We need a six-axis robot arm that hangs from the ceiling. Our customers weld, seal and move light parts in cells where the floor is full of fixtures, and a floor robot can't get past them. Plan for 400 a year. It carries 20 kg, with 39 N m allowed on the fourth and fifth axes and 19 on the sixth. The wrist centre should get at least 2.8 m from the base axis. Speeds from base to tool are 175, 175, 180, 350, 360 and 600 degrees a second. It has to cover the full circle round its column and fold back under itself, so at least 250° in the elbow. The wrist needs ±180° of roll, ±120° of bend and a full tool turn each way. Repeatability is ±0.2 mm.

The arm without its mount stays under 600 kg for the installers' hoist. With the hand straight, the wrist goes through a 220 mm square opening. Welders also want to bolt equipment to the forearm without it rolling with the wrist. The foot keeps the four M20 on 380 × 480 mm of our floor stands. Include a mount we can weld to the customers' 610 × 10 mm pipe columns. The tool face is ISO 9409-1-50-4-M6, and it needs a dummy tool on it for demos. The cabinet exists: 200 V three-phase servo. Bring 5 bar air from a 6 mm hose, plus 24 V with eight inputs and eight outputs, to the elbow. It works at 0 to 45 °C, IP54. It must know its position after a power cut, and motors and wiring get changed with the arm still hanging.

We have our own machining, gear cutting, sheet metal, welding and paint. Outside we can get castings of every kind, forgings, extrusions, mouldings, formed plastics, rubber, printed parts and the usual drive catalogues.

The designer's answer:

**What a long hanging arm has to hold**

The worst case is the arm stretched level with 20 kg on the tool. J1 stands vertical and carries no weight moment; it only accelerates. I take links of 1,150 and 1,800 mm, with J2 set 150 mm out from J1 and the forearm 190 mm off the elbow axis. Reach is 150 + 1,150 + √(1,800² + 190²) = 3,110 mm.

My estimate at J3 is 840 N m. About 125 kg hangs beyond J3 and the upper arm weighs about 80 kg, so J2 holds 840 + 125 × 9.81 × 1.15 + 80 × 9.81 × 0.575 ≈ 2,700 N m. These masses are to be confirmed by weighing.

**Choices that set the layout**

| Question | Chosen | Rejected, and why |
|---|---|---|
| Driving the elbow | Motor and reducer at the elbow | Parallel link from the shoulder: its bars fall in line within 180°, and 250° is asked |
| Wrist roll | Forearm stands still, a tube turns inside it | Rolling the whole forearm takes the welder's equipment round with it |
| J5 and J6 motors | In the wrist | Nested shafts through the forearm: more joints with play. The two motors weigh 2.6 kg and cost J3 only 2.6 × 9.81 × 1.8 = 46 N m |
| J1 end stop | Post that trails 14° in a curved slot | Fixed post: dog and rubber meet over 10° early, so travel ends short of ±170° |
| Air through the joints | Six tubes of 3 × 2 mm | One 6 × 4 hose bears about 300° of twist a metre; J1 asks 180° / 0.331 m = 544 |

**Six drives**

All six use bought cycloidal reducers with built-in main bearings. J1, J3 and J4 have hollow ones behind a 3:1 spur stage, so the motor stands beside the axis and the wiring can use the centre. J2's motor lies on its axis. J5 has three spur gears in one cheek of the wrist, and J6 is direct. Motor torque below is the continuous value at standstill times ratio times 0.8 for losses.

| Axis | Ratio | Needed, N m | Motor gives | Reducer rated | Speed available, °/s |
|---|---|---|---|---|---|
| J1 | 104.6 | 0 to hold | 2,510 | 1,960 | 201 |
| J2 | 118.5 | 2,700 | 2,840 | 3,136 | 177 |
| J3 | 110.25 | 840 | 1,060 | 1,176 | 218 |
| J4 | 81 | 39 | 155 | 98 | 370 |
| J5 | 74 | 39 | 59 | 78 | 486 |
| J6 | 41 | 19 | 26 | 50 | 878 |

J2 is the tight one, in torque and in speed. Its brake holds 35 × 118.5 = 4,150 N m, and J3's holds 12 × 110.25 = 1,320.

**Roll through a metre of forearm**

A steel tube of 50 × 4 mm takes J4's slow output to the wrist. At 39 N m its 824 mm wind up by 0.075°. At 45 °C the aluminium forearm outgrows the steel by 9.5 × 10⁻⁶ × 1,034 × 25 = 0.25 mm, so a clamped metal bellows joins tube and wrist without play. A crossed-roller bearing at the forearm's end carries the wrist.

**Running into the ends**

J1 and J2 meet rubber. J3 can swing a long forearm into the turret, so it gets two aluminium cups, 23 mm outside and 16 inside, at 150 mm radius. The stalled drive presses with 2,450 / 0.150 = 16.3 kN, or 76 MPa in the cup's wall. I estimate that a cup folds at 43 kN and is then replaced. A full-speed hit of 674 J, with drive and weight still pushing, folds it by 674 / (43 − 16.3 − 840 / 150) = 32 mm; above its screw there are 27. That is missed: longer or stronger cups and their lugs are to be worked out before release. J4 to J6 are limited by the controller.

**Hanging it up**

I check the foot with the arm stretched straight down and J2 swinging it at its peak of 7,800 N m. I estimate the inertia force at 4 kN, and it acts 565 mm below the foot: 7.8 + 4 × 0.565 = 10.1 kN m. Across the foot's diagonal the worst bolt takes 10.1 × √(1/0.76² + 1/0.96²) = 16.9 kN, plus 1.4 kN of weight: 75 MPa in an M20. Class 12.9 bolts yield only near 1,080 MPa, but preload uses most of that and a folded arm can jerk harder: the preload that keeps the joint shut is still to be worked out. The 610 mm column covers the two rear bolts, so the ceiling plate is tapped there; the front pair has nuts.

**Pieces at 400 a year**

The housings are hollow with small openings. A die's steel cores couldn't be withdrawn from the upper arm, so sand cores make the rooms. The castings get about 3 mm of stock on the main machined faces, and draft on walls that are drawn out of the sand. Iron stays in the base and turret, where weight costs J2 and J3 nothing. Both are ductile: grey iron costs somewhat less, but overhead it would break without warning. The first bases still need a proof load.

| Pieces | Material | Process |
|---|---|---|
| Base, turret, J1 dog | ductile iron | sand-cast, milled |
| Upper arm, elbow, J4 case, forearm and its root, wrist, tilt body, cable box, cast covers | aluminium A356 | sand-cast, milled |
| Shoulder and elbow covers | ABS | vacuum-formed, routed |
| Flat covers, demo blade | aluminium 5052-H32 | laser; the blade is bent once |
| Nine gears | alloy steel 42CrMo4 | turned, bore ground, hobbed |
| Cable pipes, coupling, idler pin, tool flange, J1 stopper | steel C45 | turned |
| Drive tube, hub, stub | structural steel S355 | sawn or turned, welded |
| Trunnion | stainless steel 303 | turned |
| J3 cups | aluminium 6063-T6 | turned, anodised |
| Brackets, stopper guide, gland and connector plates | mild steel S235 | laser or sawn |
| Ceiling plate, column | mild steel S235 | flame-cut, sawn, welded |
| Cable reel and tray | PA12 | nylon powder printing |
| Gaskets | foam, rubber NBR | cut from sheet |

Centre gears are warmed and pressed on bare reducer sleeves, which can stand on an anvil. Motor shafts can't be backed up, so the pinions slide on, with a key, an end screw and retaining compound.

**Wires, air and J5's loop**

Wiring and air go down through J1's 54 mm pipe, cross J2 in a box, run along the hollow arm and pass J3's 41 mm pipe. Rubber-lined clamps hold them on both sides of J1 to J4, untwisted at mid travel. Plugs in the elbow and wrist divide the wiring into three harnesses. Across J5 the leads roll in a flat loop of 27 mm radius and wind on a reel, so they bend but don't twist. Four C cells at the base keep the absolute encoders counting without mains power.

**Putting together and changing parts**

The turret, elbow, J4 unit and wrist are built on the bench, then joined from the base outward. J1's and J2's motors are under the shoulder cover, J3's under the elbow cover, J4's behind its own hatch and J5's under a wrist cover and the cable tray. J6's comes out with its reducer. The arm must be propped before J2's or J3's motor comes off, and the tool removed before J4's, J5's or J6's, because the brake goes with the motor.

**Against the brief**

| Target | Verdict |
|---|---|
| 20 kg; 39, 39 and 19 N m | met by the drives except J2, which isn't proven: 5% in hand on estimated masses. If weighing uses that up, it needs a stronger motor; castings and main bearings to be tested |
| Reach 2.8 m | met, 3.11 m |
| Speeds | within the motors' top speeds, J2 by 1%. With 20 kg at full reach it lifts with 2,700 × 3.05 / 0.8 = 10.3 kW from a 4.5 kW motor, and J3 with 840 × 3.14 / 0.8 = 3.3 kW from a 2.5 kW one: their short-time torque at these speeds to be checked, then tested |
| Full circle, elbow 250° | met: ±180°, 285° |
| Wrist ±180°, ±120°, tool one turn | met: ±200°, ±140°, ±450° |
| ±0.2 mm | to be tested. J1's spur play alone is 0.24 / 96 / 34.86 × 3,110 = 0.22 mm in total at full reach; if the test fails, J1's gears need less play |
| 600 kg | met, 540 kg by estimate |
| 220 mm opening | met, 183 × 130 mm with plug heads |
| Equipment that doesn't roll | met, tapped pads on the fixed forearm. With 20 kg on the tool, J2's spare 140 N m, once weighing confirms it, carries about 140 / 9.81 / 1.685 = 8 kg at the main pad; heavier equipment comes off the payload |
| Foot, column, tool face, dummy tool | sizes met; the foot bolts' preload and the mount's welds to be worked out, then tested under load |
| Air and signals at the elbow | connections met; air flow to be tested |
| 200 V three-phase cabinet | voltage met; its amplifier to be checked for the motors' currents, 35 A each at J1 and J2 |
| IP54, 0 to 45 °C | to be tested |
| Position after a power cut | met while the cells last; how long is to be worked out from the encoders' standby current |
| Service while hanging | motors: met, with the arm propped; change of wiring to be tested |

Weak spots that stay open:
- The cups need more room to fold, and their folding force needs a crush test.
- The controller must keep the arm off the ceiling plate and the tool off the wrist; these limits are to be set and tried before release.
- The shoulder cover is only a guard; the motors under it are sealed themselves.
- The pinions' compound cures for a day, so spare motors should come with pinions fitted.

**Soft stops overhead**

The rubbers at J1 and J2 stop only a slow overrun. J2's stalled drive would press 7,800 / 0.205 = 38 kN, or 20 MPa, on a 49 mm rubber, which crushes it; from full speed, the controller and brakes must stop the arm. In case those fail, both axes need end stops that hold a full-speed hit with 20 kg at full reach. This need is missed. Still to be worked out are the energy of the stretched arm with its drive pushing, buffers that take it in the room there is, and the strength of the dog, stopper, turret and upper arm behind them.

The model that follows doesn't have such stops, and no arm may be released without them.

design.py (build123d, millimetres) builds the pieces and their assembly, and ends with product, the parts list, where each made piece names the folder of its shop programs. Its other words: bodies: what moves as one, the first standing still; joins: how the copies of a body hold; joints: a tree, each at 0 in the pose drawn; stops: copies that meet at the end of a range; couples: gears, screws, belts and cables; followers: pushed along until they touch; order: each copy with the way it comes from, and how far; show: about six seconds of the product at work; stands: false if it is held, hung or bolted down; mounted: what a wall, door or bench holds; pushed: stays until it is moved on; yearly: how many are made in a year; spec: the ratings, loads, sizes and flows of such a product; drives: what moves each axis; tools: tool points with their payload; harnesses: wires and cables with their ends, holds and runs, cut to length; tolerances: datums, sizes and fits that matter, by piece. Part 1 of 5:

FILE: design.py
"""Each link is drawn as if the robot stood on the floor: x forward, y to its left, z up."""
import math
from dataclasses import dataclass, replace
from functools import cache

from build123d import *


X, Y, Z = Vector(1, 0, 0), Vector(0, 1, 0), Vector(0, 0, 1)

# ---- Axes and pose
CEILING = 2186  # floor to the robot's foot
J2_X, J2_Z, UPPER_ARM, ELBOW_OFFSET, FOREARM, HAND = 150, 565, 1150, 190, 1800, 100
POSE = {"J1": -22, "J2": -53, "J3": -36, "J4": -28, "J5": 57, "J6": 0}
TRAVEL = {"J1": (-180, 180), "J2": (-90, 135), "J3": (-80, 205), "J4": (-200, 200), "J5": (-140, 140), "J6": (-450, 450)}
# These are the bare robot's ranges. The controller keeps the arm off the ceiling plate, and the tool off the wrist.

BASE = Pos(0, 0, CEILING) * Rot(0, 0, -90) * Rot(180, 0, 0)
TURRET = BASE * Rot(0, 0, POSE["J1"])
ARM = TURRET * Pos(J2_X, 0, J2_Z) * Rot(0, POSE["J2"], 0)
ELBOW = ARM * Pos(0, 0, UPPER_ARM) * Rot(0, -POSE["J3"], 0)
FORE = ELBOW * Pos(0, 0, ELBOW_OFFSET)
ROLL = FORE * Rot(POSE["J4"], 0, 0)
WRIST = ROLL * Pos(FOREARM, 0, 0)
TILT = WRIST * Rot(0, -POSE["J5"], 0)
FLANGE = TILT * Rot(POSE["J6"], 0, 0)

# ---- Shop sizes
STOCK, DRAFT, CORE_PRINT = 3, 1.2, 30  # machining stock, degrees of draft, length of a core's print
PILOT_PLAY, LEAD_IN = 0.05, 0.5
PRESS = {10: 0.04, 27: 0.05, 50: 0.07, 64: 0.08}  # interference, by diameter
BEARING_GRIP, BEARING_PLAY, JOURNAL_GRIP = 0.02, 0.02, 0.01  # N7 round an outer ring that turns, H7 round one that slides in, k6 on a shaft
GEAR_GRIP = 0.02  # a centre gear is ground this much under its k6 seat, warmed to 200 C and pressed home on the bare sleeve
GEAR_PLAY = 0.03  # a pinion or the J5 gear is ground this much over its k6 seat, and slides on without loading the shaft's bearings
SHEET, ABS_WALL, GREASE_WAY = 3, 3, 6
GASKET, SQUEEZED = 1, 0.8  # flat nitrile under the stiff cast lids
MOTOR_CORD, CORD_DEEP, CORD_WIDE = 1.5, 1.15, 2  # the O-ring round a motor's pilot and its recess
PITCH = {3: 0.5, 4: 0.7, 5: 0.8, 6: 1, 8: 1.25, 10: 1.5, 12: 1.75, 16: 2, 20: 2.5}
CLEARANCE = {3: 3.4, 4: 4.5, 5: 5.5, 6: 6.6, 8: 9, 10: 11, 12: 13.5, 16: 17.5, 20: 24}
HEAD = {3: 5.5, 4: 7, 5: 8.5, 6: 10, 8: 13, 10: 16, 12: 18, 16: 24, 20: 30}
HEX_KEY = {3: 2.5, 4: 3, 5: 4, 6: 5, 8: 6, 10: 8, 12: 10, 16: 14, 20: 17}
WASHER, WASHER_RING = {6: 1.6, 12: 2.5, 16: 3, 20: 3}, {6: (6.4, 12), 12: (13, 24), 16: (17, 30), 20: (21, 37)}  # ISO 7089
WASHER_SEAT = {12: 28, 16: 32}
PLUG_SEAL, PLUG_SEAT = (8.7, 14, 1), 16  # the bonded seal under a grease plug's head, and its spot face
TOOTHED_WASHER, EARTH_LUG, EARTH_SEAT = (6.4, 11, 0.7), 1, 18  # DIN 6798 A for M6, the ring lug's thickness, and its bare spot face
WIDE_WASHER = {5: (15, 1.2), 6: (18, 1.6), 10: (30, 2.5), 12: (37, 3)}  # ISO 7093
# Key width and depth in the hub, by shaft: DIN 6885, but smaller from 35 up, where the shafts are thin sleeves
KEYS = {9: (3, 1.4), 12: (4, 1.8), 14: (5, 2.3), 22: (6, 2.8), 32: (10, 3.3), 35: (6, 2.8), 60: (10, 3.3), 75: (12, 3.3)}
CLAMP_BAND, CLAMP_WALL, CLAMP_EAR = 15, 3, 12  # DIN 3016: width, band with its lining, bundle to screw
J1_BUNDLE, ARM_BUNDLE, FORE_BUNDLE, HAND_BUNDLE = 25, 17, 8, 6  # across
HOSE_D, AIR_TUBE_D, AIR_TUBES, AIR_PCD, AIR_STEM, DISTRIBUTOR_LONG = 6, 3, 6, 13, 12, 22
ANGLE_HIGH, ANGLE_FOOT, ANGLE_WALL, ANGLE_WIDE, ANGLE_RISE = 100, 50, 6, 18, {"J1": 66, "J3": 91}  # the bracket that holds a clamp on an axis

# ---- Ceiling mount
PLATE_FRONT, PLATE_REAR, PLATE_SIDE, PLATE_T = 275, -460, 420, 30
COLUMN_X, COLUMN_D = (PLATE_FRONT + PLATE_REAR) / 2, 610
COLUMN_HIGH, COLUMN_WALL = 250, 10

# ---- Base
BASE_FRONT, BASE_REAR, BASE_SIDE, BASE_HIGH, BASE_STEP, FOOT_T = 225, -310, 275, 160, 130, 30
FOOT_X, FOOT_Y, FOOT_SPOT, FOOT_REAR = 190, 240, 38, -260
BASE_ROOF, BASE_BOSS, BASE_WALL = 140, 170, 22
PANEL_X, PANEL_Z, PANEL_W, PANEL_H, PANEL_T = BASE_REAR - 2, 78, 330, 140, 4
POWER_Y, SIGNAL_Y, BATTERY_Y, CELL_D, CELL_LONG = 100, 45, -75, 26, 50
REAR_PAD, STOPPER_X, STOPPER_D, STOPPER_TOP = 180, -270, 30, 262
STOPPER_SWING, STOPPER_FOOT_D, STOPPER_FOOT_T = 14, 44, 12  # the dog trails the stopper round the axis, so J1 is caught 3 degrees past either end
GUIDE_X, GUIDE_SEAT, GUIDE_LONG, GUIDE_WIDE, GUIDE_T, GUIDE_PLAY = STOPPER_X + 4, 172, 224, 74, 12, 0.3

# ---- Turret
TURRET_FOOT, RIM_R, RIM_TOP, DRUM_R, DECK = 275, 205, 287, 182, 350
CHEEK_R, CHEEK_BACK, CHEEK_FACE = 188, -16, 32
J2_PAD, J2_PAD_HALF = CHEEK_BACK - 10, 90  # the seat of the J2 motor
DUCT_X, DUCT_TOP = -37, 424
GLAND_T, GLAND_REAR, GLAND_FLOOR, GLAND_ROOF = 5, -180, 392, 474  # the opening takes a hand beside the J1 motor
BOX_BACK, BOX_FLOOR, BOX_RIM, BOX_TOP, BOX_R = 257, 265, 290, 335, 72
HOOD_SIDE, HOOD_R, HOOD_DRAFT = -285, 12, 3
BUMPER_AT, BUMPER_WAY = Vector(197, 60, 322), Vector(1, 0, 1).normalized()
REAR_BUMPER_AT = Vector(-90, 57, 598)  # the arm's lug meets it half a degree past J2's travel

# ---- Upper arm
HUB_R, HUB_FACE, HUB_FLOOR, HUB_POCKET_R, HUB_TUBE_R, HUB_TUBE_END = 152, 85, 127, 134, 62, BOX_BACK - 3
BEAM_HALF, BEAM_IN, BEAM_PARTING, BEAM_OUT, ARM_FACE = 87, 134, 154, 236, 238
ARM_END_R, ARM_END_FACE = 113, 133
ARM_WALL, SEAL_RECESS = 12, 2

# ---- J3 stop: a lug on the elbow carries two thick-walled aluminium cups, which meet a lug on the upper arm
# A cup stands the stalled drive's 16 kN. It folds at 43 kN, takes the 674 J of full speed in 16 mm, and is then replaced
STOP_R, STOP_Y, STOP_ANGLE, STOP_SPREAD, STOP_OVERRUN, STOP_LUG = 150, 119.5, 53, 23.5, 0.5, 30
CUP_D, CUP_BORE, CUP_LONG, CUP_FLOOR = 23, 16, 38, 5
CUP_ANGLES = {side: STOP_ANGLE + side * STOP_SPREAD for side in (-1, 1)}  # of the cups' mouths, from the elbow's x toward its z
ANVIL_ANGLES = {side: angle + end + side * STOP_OVERRUN for (side, angle), end in zip(CUP_ANGLES.items(), TRAVEL["J3"])}

# ---- Elbow and forearm
ELBOW_FACE, ELBOW_FRONT, ELBOW_BACK, ELBOW_RIM, ELBOW_BLOCK, ELBOW_PARTING = 95, 136, -133.5, -185, 105, 12
NOTCH_Y, NOTCH_WALL = 56, 10  # floor of the notch between the elbow's drum and its block, and the wall behind it
CASE_FRONT, ROOT_FLANGE, ROOT_R, ROOT_RING_R = 180, 196, 88, 95
FORE_START, FORE_END, FORE_FLANGE_R, COLLAR_R, COLLAR_W = 335, 1214, 78, 65, 22
PAD_X, PAD_LONG, PAD_WIDE, PAD_TOP, LUG_X = 535, 150, 56, 66, 990
TUBE_D, TUBE_WALL, TUBE_END, STUB_D, HUB_NECK = 50, 4, 1075, 40, 15
BELLOWS_X, BELLOWS_D, BELLOWS_LONG, BELLOWS_HUB, BELLOWS_GRIP, BELLOWS_OFFSET = 1089, 82, 75, 22, 27, 27

# ---- Wrist
NECK_R, NECK_END = 50, FORE_END + COLLAR_W - FOREARM
FORK_GAP, FORK_ROOT, LEFT_FACE, LEFT_TOP, RIGHT_FACE, RIGHT_TOP = 46, -113, 58, 81, -85, -98
TILT_HALF, TILT_REAR, TILT_FRONT = 44, -97, 45
GEAR_FLOOR, GEAR_FACE, TRUNNION_SEAT, TRUNNION_BORE, TRUNNION_LONG = -68, -82, 22, 18, 16
TRUNNION_BEARING, TRUNNION_SEAL, COLLAR_SEAL = (40, 52, 7), (38, 48, 4), (85, 100, 6)  # bore, outside, width
# J6's leads cross J5 in a loop that rolls along a tray and winds on a reel: they bend in one plane and don't twist
LOOP_R, LOOP_Y, LOOP_NEAR = 27, 69, -165  # its radius, its plane, and its centre with the reel full
REEL_R, REEL_FLANGE_R, REEL_GRIP_R, REEL_SLOT_R = 22.5, 30, 25, 16.5
REEL_ENTRY = 44  # the angle of its grip: empty, the reel lets the leads go straight; full, it keeps them clear of their own turn
TRAY_FLOOR, TRAY_TOP, TRAY_WALL, TRAY_LIP, TRAY_END = 66, 76, 2, 5.5, -237
FLANGE_D, FLANGE_T, FLANGE_RECESS, FLANGE_PCD, FLANGE_PIN = 63, 12, 31.5, 50, 6  # ISO 9409-1-50-4-M6
BLADE_T, BLADE_BEND, BLADE_Y, BLADE_EDGES = 6, 9, 36, (-70, -8)
BLADE_LONG = 180


# ======== Machined features: design and programs work from the same lists

@dataclass
class Bore:
    """A round cut, from `above` over the point `at` to `depth` under it. `way` points out of the metal. The lead-in lies `mouth` under `at`."""
    at: Vector
    way: Vector
    d: float
    depth: float
    name: str
    above: float = STOCK + 1
    cored: bool = False
    lead_in: float = 0
    mouth: float = 0

    @property
    def fit(self):
        """A bearing seat is drawn in the middle of its band, the others at their nominal size."""
        return "H7" if self.name.endswith("pilot") else {"bearing seat": "js7", "seal seat": "H8"}.get(self.name)


@dataclass
class Land:
    """A milled flat between two corners, cleared to `above` over it. With r it is a pocket with that corner radius."""
    a: tuple
    b: tuple
    way: Vector
    name: str
    above: float = STOCK + 1
    r: float = 0


@dataclass
class Flank:
    """A wall cut with the side of the end mill. `at` lies in the middle of its foot, and `out` points out of it."""
    at: Vector
    way: Vector
    out: Vector
    wide: float
    high: float
    name: str


@dataclass
class Holes:
    """Like holes, of the kind drill, tap, ream or flat (a spot face or counterbore)."""
    spots: list
    way: Vector
    d: float
    depth: float
    kind: str = "drill"
    above: float = 0
    countersink: float = 0

    def from_behind(self, thickness):
        return replace(self, spots=[Vector(p) - self.way * thickness for p in self.spots], way=-self.way)


@dataclass
class Screws:
    """Like screws. The spots lie on the tapped face, the heads bear `grip` further along `way`."""
    spots: list
    way: Vector
    size: int
    length: int
    grip: float

    def on(self, plane):
        spots = [plane.from_local_coords(tuple(Vector(p))) for p in self.spots]
        return replace(self, spots=spots, way=plane.from_local_coords(tuple(self.way)) - plane.origin)

    def heads(self):
        return [Vector(p) + self.way * self.grip for p in self.spots]

    def seats(self):
        """The same screws without their washers."""
        return replace(self, grip=self.grip - WASHER[self.size])

    def tapped(self, depth=0, above=0):
        return Holes(self.spots, self.way, self.size, depth or self.length - self.grip + 2 * PITCH[self.size], "tap", above)

    def tapped_through(self, thickness):
        return self.tapped(thickness + 2.5 * PITCH[self.size])

    def cleared(self, depth=0):
        return Holes(self.heads(), self.way, CLEARANCE[self.size], depth or self.grip + 1)

    def spot_faced(self, above, d=0):
        return Holes(self.heads(), self.way, d or math.ceil(HEAD[self.size] + 1.5), 0, "flat", above)

    def countersunk(self):
        return replace(self.cleared(), countersink=2.25 * self.size)

    def passage(self, depth):
        """The grease way behind a plug."""
        return Holes(self.spots, self.way, 0.75 * self.size, depth)

    def seat_faced(self, above, d):
        """A spot face on the tapped face itself."""
        return Holes(self.spots, self.way, d, 0, "flat", above)


@dataclass
class Rebate:
    """The step round an opening, for a foam ring that the cover squeezes by a third as it seats on metal."""
    opening: Face
    at: float
    way: Vector
    wide: float = 7
    deep: float = 2

    @property
    def axis(self):
        return X if self.way.X else Y

    @property
    def floor(self):
        return level(self.axis, self.at - self.deep * self.way.dot(self.axis))


@dataclass
class Clamp:
    """A rubber-lined clamp round a bundle of diameter d. `way` points out of its seat, and its screw stands to the `side`."""
    at: Vector
    way: Vector
    side: Vector
    d: float
    rise: float = 0

    @property
    def plane(self):
        return Plane(self.at, x_dir=self.side, z_dir=self.way)

    @property
    def bracket(self):
        """The heel of the angle that carries it."""
        return Plane(self.screw().spots[0] - self.plane.y_dir * self.rise, x_dir=-self.way, z_dir=self.plane.y_dir)

    def screw(self):
        return Screws([self.at + self.side * (self.d / 2 + CLAMP_EAR) - self.way * (self.d / 2 + CLAMP_WALL)], self.way, 6, 12, 2)


def zero_mark(at, way):
    """A drilled dot that faces a line or dot across the joint when the axis stands at zero"""
    return Holes([at], way, 3, 1.5, above=1)


def grease_plugs(spots, way):
    """Button-head screws that seat on bonded seals"""
    return Screws(spots, way, 8, 10, PLUG_SEAL[2])


def earth_screw(at, way, lug=EARTH_LUG):
    """It holds one ring lug between two toothed washers"""
    return Screws([Vector(at)], way, 6, 16, lug + 2 * TOOTHED_WASHER[2])


def round_y(angle, r, ahead=0, y=0):
    """A point on the ray at an angle from x toward z, moved `ahead` square to that ray."""
    return Vector(r, y, ahead).rotate(Axis.Y, -angle)


def ring(pcd, count, z=0, start=0, spread=(0,)):
    """Points on a bolt circle; `spread` turns each into a cluster."""
    angles = [math.radians(start + 360 * k / count + s) for k in range(count) for s in spread]
    return [(pcd / 2 * math.cos(a), pcd / 2 * math.sin(a), z) for a in angles]


def across(x, z=0):
    """The plane square to a link's x axis."""
    return Plane((x, 0, z), x_dir=Z, z_dir=X)


def both_sides(half):
    return [*half, *[(p[0], -p[1], *p[2:]) for p in reversed(half)]]


# ======== Drives: the motors have standard flanges, the reducers catalogue gear sets in cases of this robot's own

@dataclass(frozen=True)
class Motor:
    """Flange face on z = 0, shaft along +z."""
    square: float
    long: float
    flange: float
    cap_d: float
    cap_long: float
    pilot: float
    pcd: float
    screw: int
    screw_long: int
    shaft: int
    shaft_long: float
    seat_long: float
    end_screw: int

    def screws(self):
        return Screws(ring(self.pcd, 4, 0, 45), -Z, self.screw, self.screw_long, self.flange)

    def recess(self, seat):
        return Bore(seat.origin, -seat.z_dir, self.pilot + 2 * CORD_WIDE, CORD_DEEP, "O-ring recess", 0.5)

    def sockets(self):
        """Mouths of the power and the encoder socket, and the way their plugs come out."""
        if not self.end_screw:
            return [Vector(0, side * 10, -self.long - self.cap_long - 4) for side in (-1, 1)], -Z
        x, y = (self.cap_d / 2 + 8, 18) if self.square > 100 else (12, 10)
        power, encoder = (Vector(x, side * y, -self.long - self.cap_long / 2) for side in (1, -1))
        return [Vector(0, -84, -self.long - 30) if self is MAIN_MOTOR else power, encoder], X


@dataclass(frozen=True)
class Gear:
    """Teeth from z = 0 to `face`, the hub behind them. A keyed bore is `play` wider than its seat."""
    module: float
    teeth: int
    face: float
    bore: float
    hub_d: float = 0
    hub_long: float = 0
    play: float = GEAR_PLAY

    @property
    def r(self):
        return self.module * self.teeth / 2

    @property
    def backlash(self):
        return 0.06 * self.module

    @property
    def long(self):
        return self.face + self.hub_long

    @property
    def ground_bore(self):
        return self.bore + JOURNAL_GRIP + self.play if self.bore in KEYS else self.bore - BEARING_GRIP


@dataclass
class Reducer:
    """The case's flange bears on z = 0, its spigot sinks into the housing, the carrier's face lies at z = `long`."""
    seat: Plane
    outer: float
    flange: float
    spigot: float
    sink: float
    nose_long: float
    carrier: float
    long: float
    bore: float
    case_screws: Screws
    carrier_screws: list
    grease: tuple = ()  # radius and angle of the grease way
    mark: float = None  # angle of the zero line on the case

    def port(self, z):
        return Vector(self.grease[0], 0, z).rotate(Axis.Z, self.grease[1])


@dataclass
class Stage:
    """The spur stage before a hollow reducer. Depths count from the reducer's seat into the housing."""
    reducer: Reducer
    motor: Motor
    pinion: Gear
    gear: Gear
    deck: float
    bearing: tuple
    seal: tuple
    pipe_bore: float
    clock: float

    @property
    def centres(self):
        return self.pinion.r + self.gear.r

    @property
    def gear_depth(self):
        return self.deck - self.motor.shaft_long + 1

    @property
    def bearing_depth(self):
        return self.gear_depth + self.gear.face + self.gear.hub_long + self.bearing[2]

    @property
    def seal_depth(self):
        return self.bearing_depth + 2 + self.seal[2]

    @property
    def pipe_depth(self):
        return self.seal_depth + 4

    @property
    def motor_seat(self):
        return Plane(self.reducer.seat.location * Pos(self.centres, 0, -self.deck) * Rot(0, 0, self.clock))

    def inside(self, depth):
        return self.reducer.seat.location * Pos(0, 0, -depth)

    def rotor(self, z=0):
        """Turned so that a gap of the pinion faces the gear's tooth."""
        return self.inside(self.deck - z) * Pos(self.centres, 0, 0) * Rot(0, 0, 180 + 180 / self.pinion.teeth)

    def seats(self, chamber, beyond=10):
        """Bores for the reducer's spigot, the gear, the bearing, the seal, and to `beyond` the pipe's end."""
        at, way = self.reducer.seat.origin, self.reducer.seat.z_dir
        floor, shoulder = self.bearing_depth - self.bearing[2], self.bearing_depth + 0.3
        return [Bore(at, way, self.reducer.spigot, self.reducer.sink + 1, "reducer pilot", cored=True, lead_in=1),
                Bore(at, way, chamber, floor, "gear room", cored=True),
                Bore(at, way, self.bearing[1] + BEARING_PLAY, shoulder, "bearing seat", cored=True, lead_in=1, mouth=floor),
                Bore(at, way, self.seal[1], self.seal_depth, "seal seat", cored=True, lead_in=1, mouth=shoulder),
                Bore(at, way, self.seal[0] + 4, self.pipe_depth + beyond, "pipe way", cored=True)]

    def motor_bores(self, depth):
        at, way, pocket_d = self.motor_seat.origin, -self.motor_seat.z_dir, 2 * (self.pinion.r + self.pinion.module) + 7
        return [Bore(at, way, self.motor.pilot, 4, "motor pilot"), self.motor.recess(self.motor_seat), Bore(at, way, pocket_d, depth, "pinion room"),
                self.motor.screws().on(self.motor_seat).tapped()]


MAIN_MOTOR = Motor(174, 185, 18, 90, 45, 114.3, 200, 12, 35, 32, 65, 40, 12)
J3_MOTOR = Motor(130, 150, 12, 84, 42, 110, 145, 8, 25, 22, 50, 32, 10)
J4_MOTOR = Motor(80, 118, 8, 70, 28, 70, 90, 5, 16, 14, 31, 20, 6)
J5_MOTOR = Motor(60, 88, 7, 54, 20, 50, 70, 4, 16, 12, 30, 14, 5)
J6_MOTOR = Motor(60, 78, 7, 54, 18, 50, 70, 4, 16, 9, 22, 18, 0)

J1 = Reducer(Plane((0, 0, TURRET_FOOT), x_dir=X.rotate(Axis.Z, 254), z_dir=-Z), 350, 97, 290, 10, 101, 270, 109, 84,
             Screws(ring(324, 12, 0, 15), Z, 12, 80, 60), [Screws(ring(220, 9, 109), Z, 16, 50, 26)], (80, 180), 30)
J2 = Reducer(Plane((J2_X, CHEEK_FACE, J2_Z), x_dir=X, z_dir=Y), 334, 26, 280, 38, 50, 250, 64, 52,
             Screws(ring(308, 16, 0, 11.25), Z, 12, 45, 26),
             [Screws(ring(162, 3, 64, 90, (-11, 11)), Z, 16, 55, 28 + WASHER[16]), Screws(ring(218, 3, 64, 90, (-21, -7, 7, 21)), Z, 12, 50, 28 + WASHER[12])], (119, 45), 0)
# The input gear and the three spur gears stand out of the carrier between the bolt clusters: the unit is 125 long
J2_SPURS, J2_SPUR_HIGH = [((0, 0, J2.long), 36), *[(spot, 96) for spot in ring(126, 3, J2.long, 30)]], 125 - J2.sink - J2.long
J3 = Reducer(Plane((0, ELBOW_FACE, 0), x_dir=Z, z_dir=Y), 252, 22, 205, 25, 34, 176, 42, 68,
             Screws(ring(230, 10, 0, 18), Z, 10, 45, 22), [Screws(ring(140, 9, 42), Z, 12, 40, 18 + WASHER[12])], (78, -60), 270)
J4 = Reducer(across(CASE_FRONT), 147, 16, 112, 4, 42, 90, 46, 41,
             Screws(ring(132, 6, 0, 30), Z, 6, 30, 16), [Screws(ring(66, 6, 46), Z, 8, 25, 10)], (64, 60))
J5 = Reducer(Plane((0, -58, 0), x_dir=X, z_dir=-Y), 104, 10, 82, 11, 10, 68, -16, 20,
             Screws(ring(93, 8, 0, 22.5), Z, 4, 16, 6), [Screws(ring(52, 8, -16, 22.5), Z, 5, 30, 21)])
J6 = Reducer(across(TILT_FRONT), 82, 10, 82, 4, 41, 62, HAND - FLANGE_T - TILT_FRONT, 18,
             Screws(ring(102, 4, 0, 45), Z, 5, 16, 5), [Screws(ring(46, 4, 43, 0, (-15, 15))[2:], Z, 5, 16, 6.5)], mark=180)

J1_STAGE = Stage(J1, MAIN_MOTOR, Gear(2, 32, 28, 32, 52, 12), Gear(2, 96, 25, 75, 81, 5, -GEAR_GRIP), 100, (75, 95, 10), (62, 80, 8), 54, 74)
J3_STAGE = Stage(J3, J3_MOTOR, Gear(1.5, 32, 20, 22, 38, 12), Gear(1.5, 96, 18, 60, 65, 5, -GEAR_GRIP), 90, (60, 78, 10), (48, 62, 8), 41, 180)
J4_STAGE = Stage(J4, J4_MOTOR, Gear(1, 33, 12, 14, 26, 8), Gear(1, 99, 10, 35, 38.5, 2, -GEAR_GRIP), 44, (35, 47, 7), (25, 35, 6), 19, 90)
J2_MOTOR_SEAT, J6_MOTOR_SEAT = Plane((J2_X, J2_PAD, J2_Z), x_dir=-X, z_dir=Y), J6.seat.offset(-J6.sink)
J5_PINION, J5_IDLER, J5_GEAR = Gear(1.5, 26, 11, 12, 26, 3), Gear(1.5, 62, 10, 28, 40, 2.5), Gear(1.5, 52, 10, 12)
IDLER_BEARING, IDLER_LIP, CIRCLIP_GROOVE, CIRCLIP_SLOT, CIRCLIP_T = (12, J5_IDLER.bore, 8), 1, 29.4, 1.3, 1.2  # DIN 472 for a bore of 28
CIRCLIP_Z = IDLER_LIP + IDLER_BEARING[2]
IDLER_X = -J5_GEAR.r - J5_IDLER.r
J5_MOTOR_X = IDLER_X - J5_IDLER.r - J5_PINION.r
J5_MOTOR_SEAT = Plane((J5_MOTOR_X, GEAR_FACE + J5_MOTOR.shaft_long, 0), x_dir=-X, z_dir=-Y)
J5_ROTOR = J5_MOTOR_SEAT.location
J5_SHAFT_END = Plane((0, GEAR_FACE, 0), x_dir=X, z_dir=-Y).location
IDLER_END = Plane((IDLER_X, GEAR_FACE + 1, 0), x_dir=X, z_dir=-Y).location * Rot(0, 0, 180 / J5_IDLER.teeth)
IDLER_AT = IDLER_END * Pos(0, 0, -CIRCLIP_Z)
J2_ON_ARM = Plane((0, CHEEK_FACE, 0), x_dir=X, z_dir=Y)
J3_ON_ARM = Plane((0, ELBOW_FACE, UPPER_ARM), x_dir=Z, z_dir=Y)
TUBE_START = CASE_FRONT + J4.long + J4.carrier_screws[0].grip + HUB_NECK
FLIP = Rot(180, 0, 0)

# ======== Screwed joints, each in its link's frame

FOOT_GRIP = FOOT_T - 5 + WASHER[20]
FOOT_BOLTS = Screws([(FOOT_X, y, -PLATE_T - WASHER[20]) for y in (FOOT_Y, -FOOT_Y)], Z, 20, 90, WASHER[20] + PLATE_T + FOOT_GRIP)
REAR_FOOT_BOLTS = Screws([(-FOOT_X, y, 0) for y in (FOOT_Y, -FOOT_Y)], Z, 20, 60, FOOT_GRIP)  # under the column the plate is tapped
BASE_PLUGS = Screws([(x, y, BASE_HIGH) for x in (180, -165) for y in (140, -140)], Z, 10, 12, 0)  # they close the holes for optional stops
GUIDE_SCREWS = Screws([(GUIDE_X + x, y, GUIDE_SEAT) for x in (-20, 20) for y in (-99, 99)], Z, 10, 30, GUIDE_T)
PLATE_SCREWS = Screws([(x, y, 0) for x in (PLATE_FRONT - 70, PLATE_REAR + 70) for y in (PLATE_SIDE - 45, 45 - PLATE_SIDE)], Z, 12, 25, 0)  # they close the holes for lifting eyes
PANEL_SCREWS = Screws([(PANEL_X, y, PANEL_Z + z) for y in (-152, 0, 152) for z in (-63, 63)], -X, 6, 16, PANEL_T)
PANEL_OUT = PANEL_X - PANEL_T
SOCKET_SCREWS = Screws([(PANEL_OUT, y + u, PANEL_Z + v) for y in (POWER_Y, SIGNAL_Y) for u in (-16, 16) for v in (-51.5, 51.5)], -X, 4, 8, 4)  # housing size 16 B
BATTERY_SCREWS = Screws([(PANEL_OUT, BATTERY_Y + y, PANEL_Z) for y in (-40, 40)], -X, 4, 16, 11)
HOLDER_SCREWS = Screws([(PANEL_OUT, BATTERY_Y + y, PANEL_Z + z) for y in (-39, 39) for z in (-24, 24)], -X, 4, 8, 4)
EARTH_SCREW = Screws([Vector(PANEL_OUT, -5, PANEL_Z - 30)], -X, 6, 16, TOOTHED_WASHER[2])  # the connector plate's own, with its lug and nut inside
BASE_EARTH, SITE_EARTH, ARM_EARTH = earth_screw((-210, -60, BASE_ROOF), -Z), earth_screw((-294, 255, BASE_STEP - 2), Z, lug=0), earth_screw((-28, 200, 215), Y)
DOG_SCREWS = Screws([(208, y, TURRET_FOOT) for y in (-68, -42, 42, 68)], -Z, 10, 25, 11)
J1_PLUGS = Screws([Vector(160, 0, DECK - 1).rotate(Axis.Z, a) for a in (42, 76)], Z, 12, 12, 0)
J1_PORT = J1.seat.from_local_coords(J1.port(J1.long))
J1_OUTLET = Screws([(J1_PORT.X, 166, 149)], Y, 10, 12, 0)
HOOD_SCREWS = Screws([(x, CHEEK_BACK, z) for x, z in [(-243, 385), (-243, 585), (-100, 649), (262, 402), (40, 683), (245, 683), (301, 565)]], -Y, 6, 12, ABS_WALL + WASHER[6])
GLAND_SCREWS = Screws([(x, CHEEK_BACK, z) for x, z in [(-194, 392), (-194, 486), (-136, 488), (64, 392), (64, 430)]], -Y, 5, 12, GLAND_T)  # all beside the J1 motor
DUCT_SCREWS = Screws([(DUCT_X + x, y, DUCT_TOP) for x in (-41, 41) for y in (112, 166, 220)], Z, 5, 12, SQUEEZED + SHEET)
BOX_SCREWS = Screws([(x, BOX_BACK, z) for x, z in [(-62, 351), (-14, 351), (-70, 419), (-4, 419)]], Y, 6, 20, 7)
LID_SCREWS = Screws([(x, BOX_RIM, z) for x, z in [(23, 358), (99, 430), (197, 521), (195, 611), (106, 612), (10, 518), (-78, 346)]], Y, 5, 16, 6)
HATCH_SCREWS = Screws([(x, ARM_FACE, z) for x in (-62, 62) for z in (140, 265)], Y, 6, 12, SHEET)
ARM_COVER_SCREWS = Screws([(s * x, ARM_FACE, UPPER_ARM + z) for s in (1, -1) for x, z in [(80, -88), (101, -20), (82, 60), (32, 96)]], Y, 6, 12, SHEET)
J2_PLUG = Screws([J2.port(HUB_FLOOR - 2 - CHEEK_FACE)], Z, 12, 12, 0).on(J2_ON_ARM)
J2_VENT = grease_plugs([(J2_X + 106, J2_PAD, J2_Z)], -Y)
J3_PLUGS = grease_plugs([(-115, 45, z) for z in (-55, 55)], -X)
J3_OUTLET = Screws([J3.port(ARM_FACE - ELBOW_FACE)], Z, 10, 16, SHEET).on(J3_ON_ARM)
J4_PORT = J4.seat.from_local_coords(J4.port(0))
J4_INLET, J4_OUTLET = (grease_plugs([(164, -103, side * J4_PORT.Z)], -Y) for side in (-1, 1))
J5_PLUGS = grease_plugs([(x, RIGHT_TOP + PLUG_SEAL[2], 0) for x in (22, -122)], -Y)
ELBOW_BLANK = Screws([(108, ELBOW_BLOCK - 1, 199)], Y, 8, 10, 0)  # closes a hole for the user's equipment
J4_MOTOR_Z = ELBOW_OFFSET + J4_STAGE.centres
MOTOR_HATCH_SCREWS = Screws([(ELBOW_BACK, y, J4_MOTOR_Z + z) for y in (-49, 49) for z in (-49, 49)], -X, 6, 12, SHEET)
ELBOW_COVER_HOLES = [(-116, -8), (-76, -54), (20, -59), (116, -60), (120, 45), (120, 150), (112, 222), (0, 223), (-110, 222), (-117, 110)]
ELBOW_COVER_FLANGE = 2.5  # the sheet thins most at the foot of the tool
ELBOW_COVER_SCREWS = Screws([(x, ELBOW_RIM, z) for x, z in ELBOW_COVER_HOLES], -Y, 6, 12, ELBOW_COVER_FLANGE + WASHER[6])
TOOL_PLATE_SCREWS = Screws([(ELBOW_FRONT, y, z) for y in (-72, 42) for z in (-44, 42)], X, 6, 12, SHEET)
ROOT_BOLTS = Screws(ring(216, 4, 0, 45, (-5.5, 5.5)), Z, 10, 80, ROOT_FLANGE - 1 - ELBOW_FRONT).on(across(ELBOW_FRONT))
DOWEL_D, DOWEL_LONG, DOWEL_Y = 8, 60, 86
# Flush plugs close the holes for the user's cable guides
ROOT_PLUGS = [Screws([X * 312 + Z.rotate(Axis.X, a) * ROOT_RING_R], Z.rotate(Axis.X, a), 6, 8, 0) for a in range(0, 360, 45)]
FOREARM_BOLTS = Screws(ring(134, 4, 0, 45, (-8, 8)), Z, 8, 40, 22).on(across(FORE_START))
PAD_SCREWS = Screws([(PAD_X + x, y, PAD_TOP) for x in (-65, 65) for y in (-19, 19)], Z, 5, 10, SHEET)
COLLAR_BOLTS = Screws(ring(115, 4, 0, 45, (-7, 7)), -Z, 6, 30, 19).on(across(FORE_END))
NECK_BOLTS = Screws(ring(70, 8, 0, 22.5), -Z, 6, 45, COLLAR_W + 8)
BELLOWS_SCREWS = Screws([(-1, BELLOWS_OFFSET, z) for z in (BELLOWS_HUB / 2, BELLOWS_LONG - BELLOWS_HUB / 2)], X, 10, 30, 11)
KEY_PLUG = Screws([(BELLOWS_X + BELLOWS_HUB / 2, -BELLOWS_OFFSET, 54)], Z, 12, 10, 0)  # the key reaches the bellows' rear screw through its hole
TRUNNION_SCREWS = Screws(ring(30, 6), Z, 3, 16, 10)
LEFT_SCREWS = Screws([(x, LEFT_FACE, z) for x in (-278, -212, -120) for z in (-43, 43)], Y, 5, 20, 11)
RIGHT_SCREWS = Screws([(x, RIGHT_FACE, s * z) for s in (1, -1) for x, z in [(47, 32), (-30, 51), (-135, 47), (-205, 38)]], -Y, 4, 16, 7)
TILT_COVER_SCREWS = Screws(ring(102, 4, 0, 45), -Z, 4, 12, SHEET).on(across(TILT_REAR))
TOOL_SCREWS = Screws(ring(FLANGE_PCD, 4, 0, 45), Z, 6, 16, BLADE_T)

# The harness is clamped on both sides of each joint; both clamps of J1 and the one after J3 lie on the axis itself
BRACKET_Y, BRACKET_T, BRACKET_END = 164, 4, UPPER_ARM - 228  # the bracket carries its clamp down the arm, which leaves J3 the length to twist in
BASE_CLAMP = Clamp(Vector(-165, 0, BASE_ROOF - CLAMP_WALL - J1_BUNDLE / 2), -Z, -X, J1_BUNDLE)
FOOT_CLAMP = Clamp(Z * (BASE_ROOF - ANGLE_RISE["J1"]), -X, Y, J1_BUNDLE, ANGLE_RISE["J1"])
TURRET_CLAMP_SLANT = 25  # its screw points through the gland opening, past the J1 motor
TURRET_CLAMP = Clamp(Vector(0, 6, 404), *(way.rotate(Axis.Z, TURRET_CLAMP_SLANT) for way in (-X, Y)), J1_BUNDLE)
BOX_CLAMP, ARM_CLAMP = Clamp(Vector(36, 290, 448), Y, (Z - X).normalized(), ARM_BUNDLE), Clamp(Vector(0, 180, 235), Y, X, ARM_BUNDLE)
ARM_END_CLAMP = Clamp(Vector(-ARM_BUNDLE / 2 - CLAMP_EAR, BRACKET_Y + BRACKET_T + CLAMP_WALL + ARM_BUNDLE / 2, BRACKET_END), Y, X, ARM_BUNDLE)
ELBOW_DECK = ELBOW_FACE - J3_STAGE.deck
ELBOW_CLAMP = Clamp(Y * (ELBOW_DECK - ANGLE_RISE["J3"]), X, Z, ARM_BUNDLE, ANGLE_RISE["J3"])
TUBE_CLAMP = Clamp(Vector(-60, ELBOW_DECK - STOCK - CLAMP_WALL - FORE_BUNDLE / 2, 194), -Y, -Z, FORE_BUNDLE)
WRIST_CLAMP = Clamp(Vector(-256, 14, 7), Y, Z, FORE_BUNDLE)
ANGLE_SCREWS = Screws([(x, 0, 0) for x in (26, 42)], Z, 6, 16, ANGLE_WALL)
# Between the joints it is tied to hexagon spacers
POST_AF, POST_LONG = 13, 45
DECK_POSTS = Screws([(-158, y, DECK + 25) for y in (-90, -170)], Z, 8, 10, 0)
ELBOW_POSTS = Screws([(-90, ELBOW_DECK - 1, 75)], -Y, 8, 10, 0)
BRACKET_SCREWS = Screws([(x, BRACKET_Y, UPPER_ARM - 78) for x in (-8, 8)], Y, 6, 16, BRACKET_T)
GROMMET_AT, GROMMET_BORE, GROMMET_HOLE = Vector(-141, CHEEK_BACK, 428), 18, 63  # the hole passes an M40 plug whole
CLIP_AT, HOLDER_AT, CLIP_FOOT = Vector(-66, TRAY_FLOOR + 4, 21), Vector(-78, 4, 30), 1.2
CLIP_SCREW = Screws([(CLIP_AT.X, LEFT_FACE, CLIP_AT.Z - 9)], Y, 4, 16, TRAY_FLOOR - LEFT_FACE + CLIP_FOOT)  # through the tray
TRAY_SCREW = Screws([(-278, LEFT_FACE, 0)], Y, 4, 10, 3)
REEL_FOOT = TILT_HALF + TRUNNION_LONG
REEL_SCREWS = Screws([round_y(angle, 16.5, y=REEL_FOOT) for angle in (0, 240)], Y, 3, 12, 6)
SADDLE_SCREW = Screws([(9, 0, 5)], Z, 4, 16, 9.4)  # from outside, into the cable holder
# J1, J2 and J3 meet a buffer just past each end of their travel; the wrist's limits are the controller's
J2_BUMPER, J2_REAR_BUMPER = Screws([BUMPER_AT], BUMPER_WAY, 10, 14, 0), Screws([REAR_BUMPER_AT], Z, 10, 14, 0)
CUP_SCREWS = [Screws([round_y(angle, STOP_R, -side * CUP_LONG, STOP_Y)], round_y(angle, 0, side), 6, 16, CUP_FLOOR) for side, angle in CUP_ANGLES.items()]


# ======== Modelling helpers

def rounded(corners, r=0):
    """A polygon with rounded corners; a third number in a corner is its own radius."""
    anticlockwise = sum(a[0] * b[1] - a[1] * b[0] for a, b in zip(corners, [*corners[1:], corners[0]])) > 0
    with BuildSketch() as sketch:
        Polygon(*[c[:2] for c in corners[::1 if anticlockwise else -1]], align=None)
        for u, v, *own in corners:
            if radius := own[0] if own else r:
                fillet(sketch.vertices().sort_by_distance((u, v, 0))[0], radius)
    return sketch.face()


def oblong(u0, v0, u1, v1, r=0):
    return rounded([(u0, v0), (u1, v0), (u1, v1), (u0, v1)], r)


def belt(circles, grow=0):
    """The outline that a belt takes round circles (u, v, r), listed anticlockwise."""
    runs = []
    for (u0, v0, r0), (u1, v1, r1) in zip(circles, circles[1:] + circles[:1]):
        angle = math.atan2(v1 - v0, u1 - u0) - math.acos((r0 - r1) / math.hypot(u1 - u0, v1 - v0))
        out = Vector(math.cos(angle), math.sin(angle))
        runs.append((Vector(u0, v0) + out * (r0 + grow), Vector(u1, v1) + out * (r1 + grow)))
    with BuildSketch() as sketch:
        with BuildLine():
            for (start, end), (following, _) in zip(runs, runs[1:] + runs[:1]):
                Line(start, end)
                TangentArc(end, following, tangent=end - start)
        make_face()
    return sketch.face()


def grown(face, by):
    return Face(face.outer_wire().offset_2d(by))


def disc(u, v, r):
    return Pos(u, v) * Face(Wire.make_circle(r))


def level(axis, at):
    """The sketch plane square to an axis: (y, z) for X, (x, z) for Y, (x, y) for Z."""
    return Plane.YZ.offset(at) if axis is X else Plane.XZ.offset(-at) if axis is Y else Plane.XY.offset(at)


def prism(axis, face, low, high, mode=Mode.ADD):
    extrude(level(axis, low) * face, high - low, dir=axis, mode=mode)


def drafted(axis, face, low, parting, high, r=0, draft=DRAFT):
    """A sketch on the parting, drawn to both ends with draft; r rounds the ends' edges, or (low, high) each its own."""
    plane, halves = level(axis, parting), []
    for end, radius in zip((low, high), r if isinstance(r, tuple) else (r, r)):
        if rise := (end - parting) * plane.z_dir.dot(axis):
            with BuildPart() as half:
                extrude(face, abs(rise), taper=draft)
                if radius:
                    fillet(half.faces().sort_by(Axis.Z)[-1].edges(), radius)
            halves.append(half.solid() if rise > 0 else half.solid().mirror(Plane.XY))
    return plane * (halves[0].fuse(halves[1]) if len(halves) > 1 else halves[0])


def pad(*sizes, mode=Mode.ADD, **more):
    add(drafted(*sizes, **more), mode=mode)


def blend(r):
    """Fillets the corners where the last feature met the piece."""
    fillet(edges(Select.NEW), r)


def rod(at, way, d, start, end):
    return Solid.make_cylinder(d / 2, end - start, Plane(Vector(at) + way * start, z_dir=way))


def turn(profile, plane=Plane.XY, mode=Mode.ADD):
    """Revolves corners (radius, height) about the plane's z axis."""
    revolve(plane.location * (Plane.XZ * rounded(profile)), Axis(plane.origin, plane.z_dir), mode=mode)


def trim(at, outward):
    """Takes off all that lies beyond a plane."""
    split(bisect_by=Plane(at, z_dir=outward), keep=Keep.BOTTOM)


def cutter(cut):
    """What a machined feature takes away."""
    if isinstance(cut, Holes):
        cones = [Solid.make_cone(cut.countersink / 2, 0, cut.countersink / 2, Plane(Vector(p), z_dir=-cut.way)) for p in cut.spots if cut.countersink]
        return [rod(p, cut.way, cut.d, -cut.depth, cut.above) for p in cut.spots] + cones
    if isinstance(cut, Rebate):
        band = grown(cut.opening, cut.wide) - grown(cut.opening, min(cut.wide - 8, -1))
        return [Solid.extrude(cut.floor * band.face(), cut.way * cut.deep)]
    if isinstance(cut, Bore):
        r, c = cut.d / 2, cut.lead_in
        mouth = [(r, -cut.mouth - c), (r + c, -cut.mouth), (r + c, cut.above)] if c else [(r, cut.above)]
        with BuildPart() as tool:
            turn([(0, -cut.depth), (r, -cut.depth), *mouth, (0, cut.above)], Plane(cut.at, z_dir=cut.way))
        return [tool.part]
    if isinstance(cut, Flank):
        return [Solid.extrude(Plane(cut.at, x_dir=cut.out, z_dir=cut.way) * oblong(0, -cut.wide / 2, 4 * STOCK, cut.wide / 2), cut.way * cut.high)]
    plane = Plane(cut.a, z_dir=cut.way)
    far = plane.to_local_coords(Vector(cut.b))
    return [Solid.extrude(plane * oblong(0, 0, far.X, far.Y, cut.r), cut.way * cut.above)]


def machine(*cuts):
    for cut in cuts:
        add(cutter(cut), mode=Mode.SUBTRACT)


def core_bores(cuts):
    """Adds the sand that leaves the cored bores their machining stock."""
    for cut in cuts:
        if isinstance(cut, Bore) and cut.cored:
            add(rod(cut.at, cut.way, cut.d - 2 * STOCK, STOCK - cut.depth, cut.above))


def casting(skin, core, cuts):
    with BuildPart() as piece:
        add(skin)
        if core:
            add(core, mode=Mode.SUBTRACT)
        machine(*cuts)
    return piece.part


def plate(axis, face, low, thickness, *cuts):
    with BuildPart() as piece:
        prism(axis, face, low, low + thickness)
        machine(*cuts)
    return piece.part


def gasket(outline, opening, screws):
    """It lies on the face that the screws go into, and is drawn as thick as it is cut."""
    seat = screws.spots[0][1]
    return plate(Y, outline - opening, min(seat, seat + GASKET * screws.way.Y), GASKET, screws.cleared())


def foam_ring(rebate):
    """Self-adhesive closed-cell foam, drawn as thick as it is cut"""
    with BuildPart() as piece:
        extrude(rebate.floor * (grown(rebate.opening, rebate.wide - 0.3) - rebate.opening), 1.5 * rebate.deep, dir=rebate.way)
    return piece.part


def turned(profile, *cuts):
    with BuildPart() as piece:
        turn(profile)
        machine(*cuts)
    return piece.part


def sleeve(bore, outside, start, end, c=0):
    """The profile of a plain ring, with its edges broken by c."""
    a, b = bore / 2, outside / 2
    if not c:
        return [(a, start), (b, start), (b, end), (a, end)]
    return [(a + c, start), (b - c, start), (b, start + c), (b, end - c), (b - c, end), (a + c, end), (a, end - c), (a, start + c)]


def zero_line(r, angle, start, end):
    prism(Z, Rot(0, 0, angle) * oblong(r - 0.5, -0.5, r + 1, 0.5), start, end, Mode.SUBTRACT)


def keyway(bore, start, end):
    wide, deep = KEYS[bore]
    prism(Z, oblong(0, -wide / 2, bore / 2 + deep, wide / 2), start, end, Mode.SUBTRACT)


def key(shaft, start, end):
    wide, deep = KEYS[shaft]
    prism(Z, oblong(shaft / 2 - 2, 0.01 - wide / 2, shaft / 2 + deep - 0.3, wide / 2 - 0.01), start, end)



# ======== Ceiling mount

CEILING_PLATE = oblong(PLATE_REAR, -PLATE_SIDE, PLATE_FRONT, PLATE_SIDE, 6)
CEILING_PLATE_CUTS = [Holes([(x, y, 0) for x, y, _ in FOOT_BOLTS.spots], Z, 22, PLATE_T + 1), REAR_FOOT_BOLTS.tapped_through(PLATE_T), PLATE_SCREWS.tapped_through(PLATE_T)]


def make_ceiling_plate():
    return plate(Z, CEILING_PLATE, -PLATE_T, PLATE_T, *CEILING_PLATE_CUTS)


def make_column():
    return turned(sleeve(COLUMN_D - 2 * COLUMN_WALL, COLUMN_D, 0, COLUMN_HIGH))


# ======== Base

BASE_PLAN = both_sides([(222, 189), (166, 189), (138, 214), (138, 271), (-140, 271), (-140, 205), (-240, 205), (-240, 271), (BASE_REAR, 271)])
BASE_ROOM = both_sides([(200, 167), (157, 167), (116, 204), (116, 249), (-118, 249), (-118, 183), (-258, 183), (-258, 249), (-290, 249)])
PANEL_REBATE = Rebate(oblong(-135, PANEL_Z - 44, 135, PANEL_Z + 44, 10), PANEL_X, -X, 11.5, 4)  # cast in
FOOT_SEATS = replace(REAR_FOOT_BOLTS, spots=[(x, y, 0) for x, y, _ in FOOT_BOLTS.spots + REAR_FOOT_BOLTS.spots]).seats()
BASE_RELIEF = oblong(BASE_REAR - 20, -BASE_SIDE - 10, FOOT_REAR - 2, BASE_SIDE + 10)
EYE_HOLES = Holes([(x, y, BASE_STEP) for x in (104, -275) for y in (236, -236)], Z, 10, 20, "tap", 1)  # for the transport eyes
EYE_BOSS_R, EYE_BOSS_FOOT = 24, BASE_STEP - 38  # keeps these holes blind
FLANK_PAD_X, FLANK_PAD_WIDE = -277, 26
FLANK_HOLES = [Holes([(FLANK_PAD_X, side * (BASE_SIDE - 1), z) for z in (25, 50, 100)], Y * side, 8, 11, "tap", 2) for side in (1, -1)]  # for the fork-lift brackets
STOPPER_HOLES = BASE_PLUGS.tapped(27, 1)
GROOVE_LONG, GROOVE_WIDE, GROOVE_FLOOR = 178, 54, GUIDE_SEAT - STOPPER_FOOT_T - 0.5
OUTLET_HOLES = [J1_OUTLET.tapped(above=1), J1_OUTLET.passage(96)]
BASE_MARK = zero_mark(J1.seat.from_local_coords(Vector(J1.outer / 2 + 6, 0, TURRET_FOOT - BASE_HIGH).rotate(Axis.Z, J1.mark)), Z)
REAR_CUTS = [
    Land((BASE_REAR - 8, -GUIDE_LONG / 2 - 0.3, GUIDE_SEAT), (GUIDE_X + GUIDE_WIDE / 2 + 1, GUIDE_LONG / 2 + 0.3, GUIDE_SEAT), Z, "guide seat", 9, 10),
    Land((GUIDE_X - GROOVE_WIDE / 2, -GROOVE_LONG / 2, GROOVE_FLOOR), (GUIDE_X + GROOVE_WIDE / 2, GROOVE_LONG / 2, GROOVE_FLOOR), Z, "stopper groove", 13, 20),
    GUIDE_SCREWS.tapped(), SITE_EARTH.seat_faced(3, EARTH_SEAT), SITE_EARTH.tapped()]

BASE_CUTS = [
    Land((FOOT_REAR - 5, -BASE_SIDE - 5, 0), (BASE_FRONT + 5, BASE_SIDE + 5, 0), -Z, "foot"),
    J1.carrier_screws[0].on(J1.seat).spot_faced(4), J1.carrier_screws[0].on(J1.seat).cleared(34),
    Land((-200, -13, BASE_ROOF), (-150, 13, BASE_ROOF), -Z, "clamp seat", r=10), BASE_CLAMP.screw().tapped(),
    Land((5, 10, BASE_ROOF), (72, 39, BASE_ROOF), -Z, "bracket seat", r=10), ANGLE_SCREWS.on(FOOT_CLAMP.bracket).tapped(),
    Bore(Z * BASE_BOSS, Z, 310, 0, "boss"), Bore(Z * BASE_BOSS, Z, J1.carrier, BASE_BOSS - TURRET_FOOT + J1.long, "carrier pilot", lead_in=1),
    FOOT_SEATS.spot_faced(6, FOOT_SPOT), FOOT_SEATS.cleared(FOOT_T), PANEL_SCREWS.tapped(), EYE_HOLES, STOPPER_HOLES,
    *REAR_CUTS, Holes([J1_PORT], Z, GREASE_WAY, 18), *OUTLET_HOLES, BASE_MARK, *FLANK_HOLES,
    BASE_EARTH.seat_faced(3, EARTH_SEAT), BASE_EARTH.tapped()]


def base_hollows(wall):
    """The steps at the corners and the scoop in each flank; grown by the wall, they shape the core."""
    for side in (1, -1):
        for x0, x1, y, z, draft in ((80, 170, 207, BASE_STEP, 3), (-340, -225, 207, BASE_STEP, 3), (-78, 62, 158, 108, 20)):
            outline = oblong(x0 - wall, side * (y - wall), x1 + wall, side * 340, 8 + draft + wall)
            pad(Z, outline, z - wall, BASE_HIGH + 1, BASE_HIGH + 1, 5, draft, mode=Mode.SUBTRACT)


@cache
def base_skin():
    with BuildPart() as skin:
        pad(Z, rounded(BASE_PLAN, 12), -STOCK, -STOCK, BASE_HIGH, 6)
        base_hollows(0)
        for side in (1, -1):
            trim((222, side * 135, BASE_HIGH), (0.4, side * 0.35, 1))  # facet on the front corner
            front = [(BASE_FRONT, 205), (BASE_FRONT, 245), (195, BASE_SIDE), (115, BASE_SIDE), (115, 170), (200, 170)]
            pad(Z, rounded([(x, side * y) for x, y in front], 5), -STOCK, -STOCK, FOOT_T, 3)
            blend(4)
            pad(Z, oblong(FOOT_REAR, side * 185, -118, side * BASE_SIDE, 5), -STOCK, -STOCK, FOOT_T, 3)
            blend(4)
            pad(Z, Pos(FLANK_PAD_X, 0) * oblong(-FLANK_PAD_WIDE / 2, side * 260, FLANK_PAD_WIDE / 2, side * BASE_SIDE, 5), -STOCK, -STOCK, BASE_STEP - 8, 2)
        pad(Z, disc(0, 0, 150), BASE_HIGH - 5, BASE_HIGH - 5, BASE_BOSS + STOCK, draft=5)
        blend(6)
        pad(Z, oblong(-298, -185, -182, 185, 30), BASE_HIGH - 2, BASE_HIGH - 2, REAR_PAD, 5, 35)
        blend(10)
        pad(Z, oblong(-305, -128, -240, 128, 10), BASE_HIGH - 10, BASE_HIGH - 10, REAR_PAD, 3)  # for the stopper
        pad(Z, oblong(J1_PORT.X - 15, 150, J1_PORT.X + 15, 167, 4), 125, 125, BASE_HIGH - 0.5, 2)  # for the grease outlet
        prism(X, oblong(-PANEL_W / 2 - 3, 7, PANEL_W / 2 + 3, 149, 8), PANEL_X, PANEL_X + 20)
        prism(Z, BASE_RELIEF, -STOCK, 2, Mode.SUBTRACT)
    return skin.part


@cache
def base_core():
    with BuildPart() as core:
        pad(Z, rounded(BASE_ROOM, 14), -STOCK - 1, -STOCK - 1, BASE_ROOF - 2, 8)
        base_hollows(BASE_WALL)
        for x, y, z in EYE_HOLES.spots:
            pad(Z, disc(x, y, EYE_BOSS_R), EYE_BOSS_FOOT, z, z, 4, 3, mode=Mode.SUBTRACT)
        prism(Z, Pos(20, 0) * BASE_RELIEF, -10, BASE_WALL, Mode.SUBTRACT)  # the rear bay's floor: the foot closes the base all round
        prism(X, oblong(-175, -10, 175, 150), PANEL_X - 5, PANEL_X + 24, Mode.SUBTRACT)
        prism(X, PANEL_REBATE.opening, PANEL_X - 1, PANEL_X + 40)
        add(cutter(PANEL_REBATE))
        add(rod(Z * BASE_ROOF, Z, 60, -10, 40))
    return core.part


def make_base():
    return casting(base_skin(), base_core(), BASE_CUTS)


STOPPER_HIGH = STOPPER_TOP - GUIDE_SEAT
J1_STOPPER = [(0, -STOPPER_FOOT_T), (STOPPER_FOOT_D / 2 - 1, -STOPPER_FOOT_T), (STOPPER_FOOT_D / 2, 1 - STOPPER_FOOT_T), (STOPPER_FOOT_D / 2, -1), (STOPPER_FOOT_D / 2 - 1, 0),
              (STOPPER_D / 2, 0), (STOPPER_D / 2, STOPPER_HIGH - 2), (STOPPER_D / 2 - 2, STOPPER_HIGH), (0, STOPPER_HIGH)]


def make_j1_stopper():
    return turned(J1_STOPPER)


def make_stopper_guide():
    swing = STOPPER_SWING - math.degrees(GUIDE_PLAY / -STOPPER_X)
    with BuildSketch() as sketch:
        add(oblong(GUIDE_X - GUIDE_WIDE / 2, -GUIDE_LONG / 2, GUIDE_X + GUIDE_WIDE / 2, GUIDE_LONG / 2, 10))
        SlotArc(Edge.make_circle(-STOPPER_X, start_angle=180 - swing, end_angle=180 + swing), STOPPER_D + 2 * GUIDE_PLAY, mode=Mode.SUBTRACT)
    return plate(Z, sketch.face(), GUIDE_SEAT, GUIDE_T, GUIDE_SCREWS.cleared())


PANEL = oblong(-PANEL_W / 2, PANEL_Z - PANEL_H / 2, PANEL_W / 2, PANEL_Z + PANEL_H / 2, 6)
AIR_IN, AIR_OUT, TOOL_SOCKET = Vector(PANEL_OUT, -10, PANEL_Z + 22), Vector(ELBOW_FRONT + SHEET, -50, 16), Vector(ELBOW_FRONT + SHEET, -22, -4)
PANEL_CUTS = [PANEL_SCREWS.cleared(), Holes([AIR_IN], -X, 14.2, PANEL_T),
              *[screws.tapped_through(PANEL_T) for screws in (SOCKET_SCREWS, BATTERY_SCREWS, HOLDER_SCREWS, EARTH_SCREW)]]


def make_connector_plate():
    with BuildPart() as piece:
        prism(X, PANEL, PANEL_OUT, PANEL_X)
        for y, wide, high in ((POWER_Y, 35, 86), (SIGNAL_Y, 35, 86), (BATTERY_Y, 63, 63)):
            prism(X, oblong(y - wide / 2, PANEL_Z - high / 2, y + wide / 2, PANEL_Z + high / 2, 3), PANEL_OUT, PANEL_X, Mode.SUBTRACT)
        machine(*PANEL_CUTS)
    return piece.part


def make_panel_gasket():
    return foam_ring(PANEL_REBATE)


# ======== Turret

HOOD_PLAN = [(-232, 300), (206, 300), (290, 495), (290, 672), (20, 672), (-232, 600)]
HOOD_RIM = rounded([(-252, DECK + 1, 0), (250, DECK + 1, 0), (310, 491), (310, 692, 48), (17, 692), (-252, 615)], 32)
STOP_HOLES = Holes([Vector(194, 0, TURRET_FOOT).rotate(Axis.Z, a) for a in (45, 60, 75, 135, 150, 165)], -Z, 10, 18, "tap")  # for adjustable stops
HOOD_THREADS = replace(HOOD_SCREWS, spots=HOOD_SCREWS.spots[:3]).tapped_through(18)
CHEEK_HOLES = Holes([(J2_X + x, CHEEK_BACK, J2_Z + z) for x, z in ((176, 0), (0, 176))], -Y, 8, 50)  # for the pins of the mastering fixture
GLAND_REBATE = Rebate(rounded([(GLAND_REAR, GLAND_FLOOR), (36, GLAND_FLOOR), (36, 411), (-27, GLAND_ROOF), (GLAND_REAR, GLAND_ROOF)], 10), CHEEK_BACK, -Y)  # cast in
DUCT_COVER, DUCT_MOUTH = oblong(DUCT_X - 48, 104, DUCT_X + 48, 228, 6), oblong(DUCT_X - 28, 120, DUCT_X + 28, 212, 10)
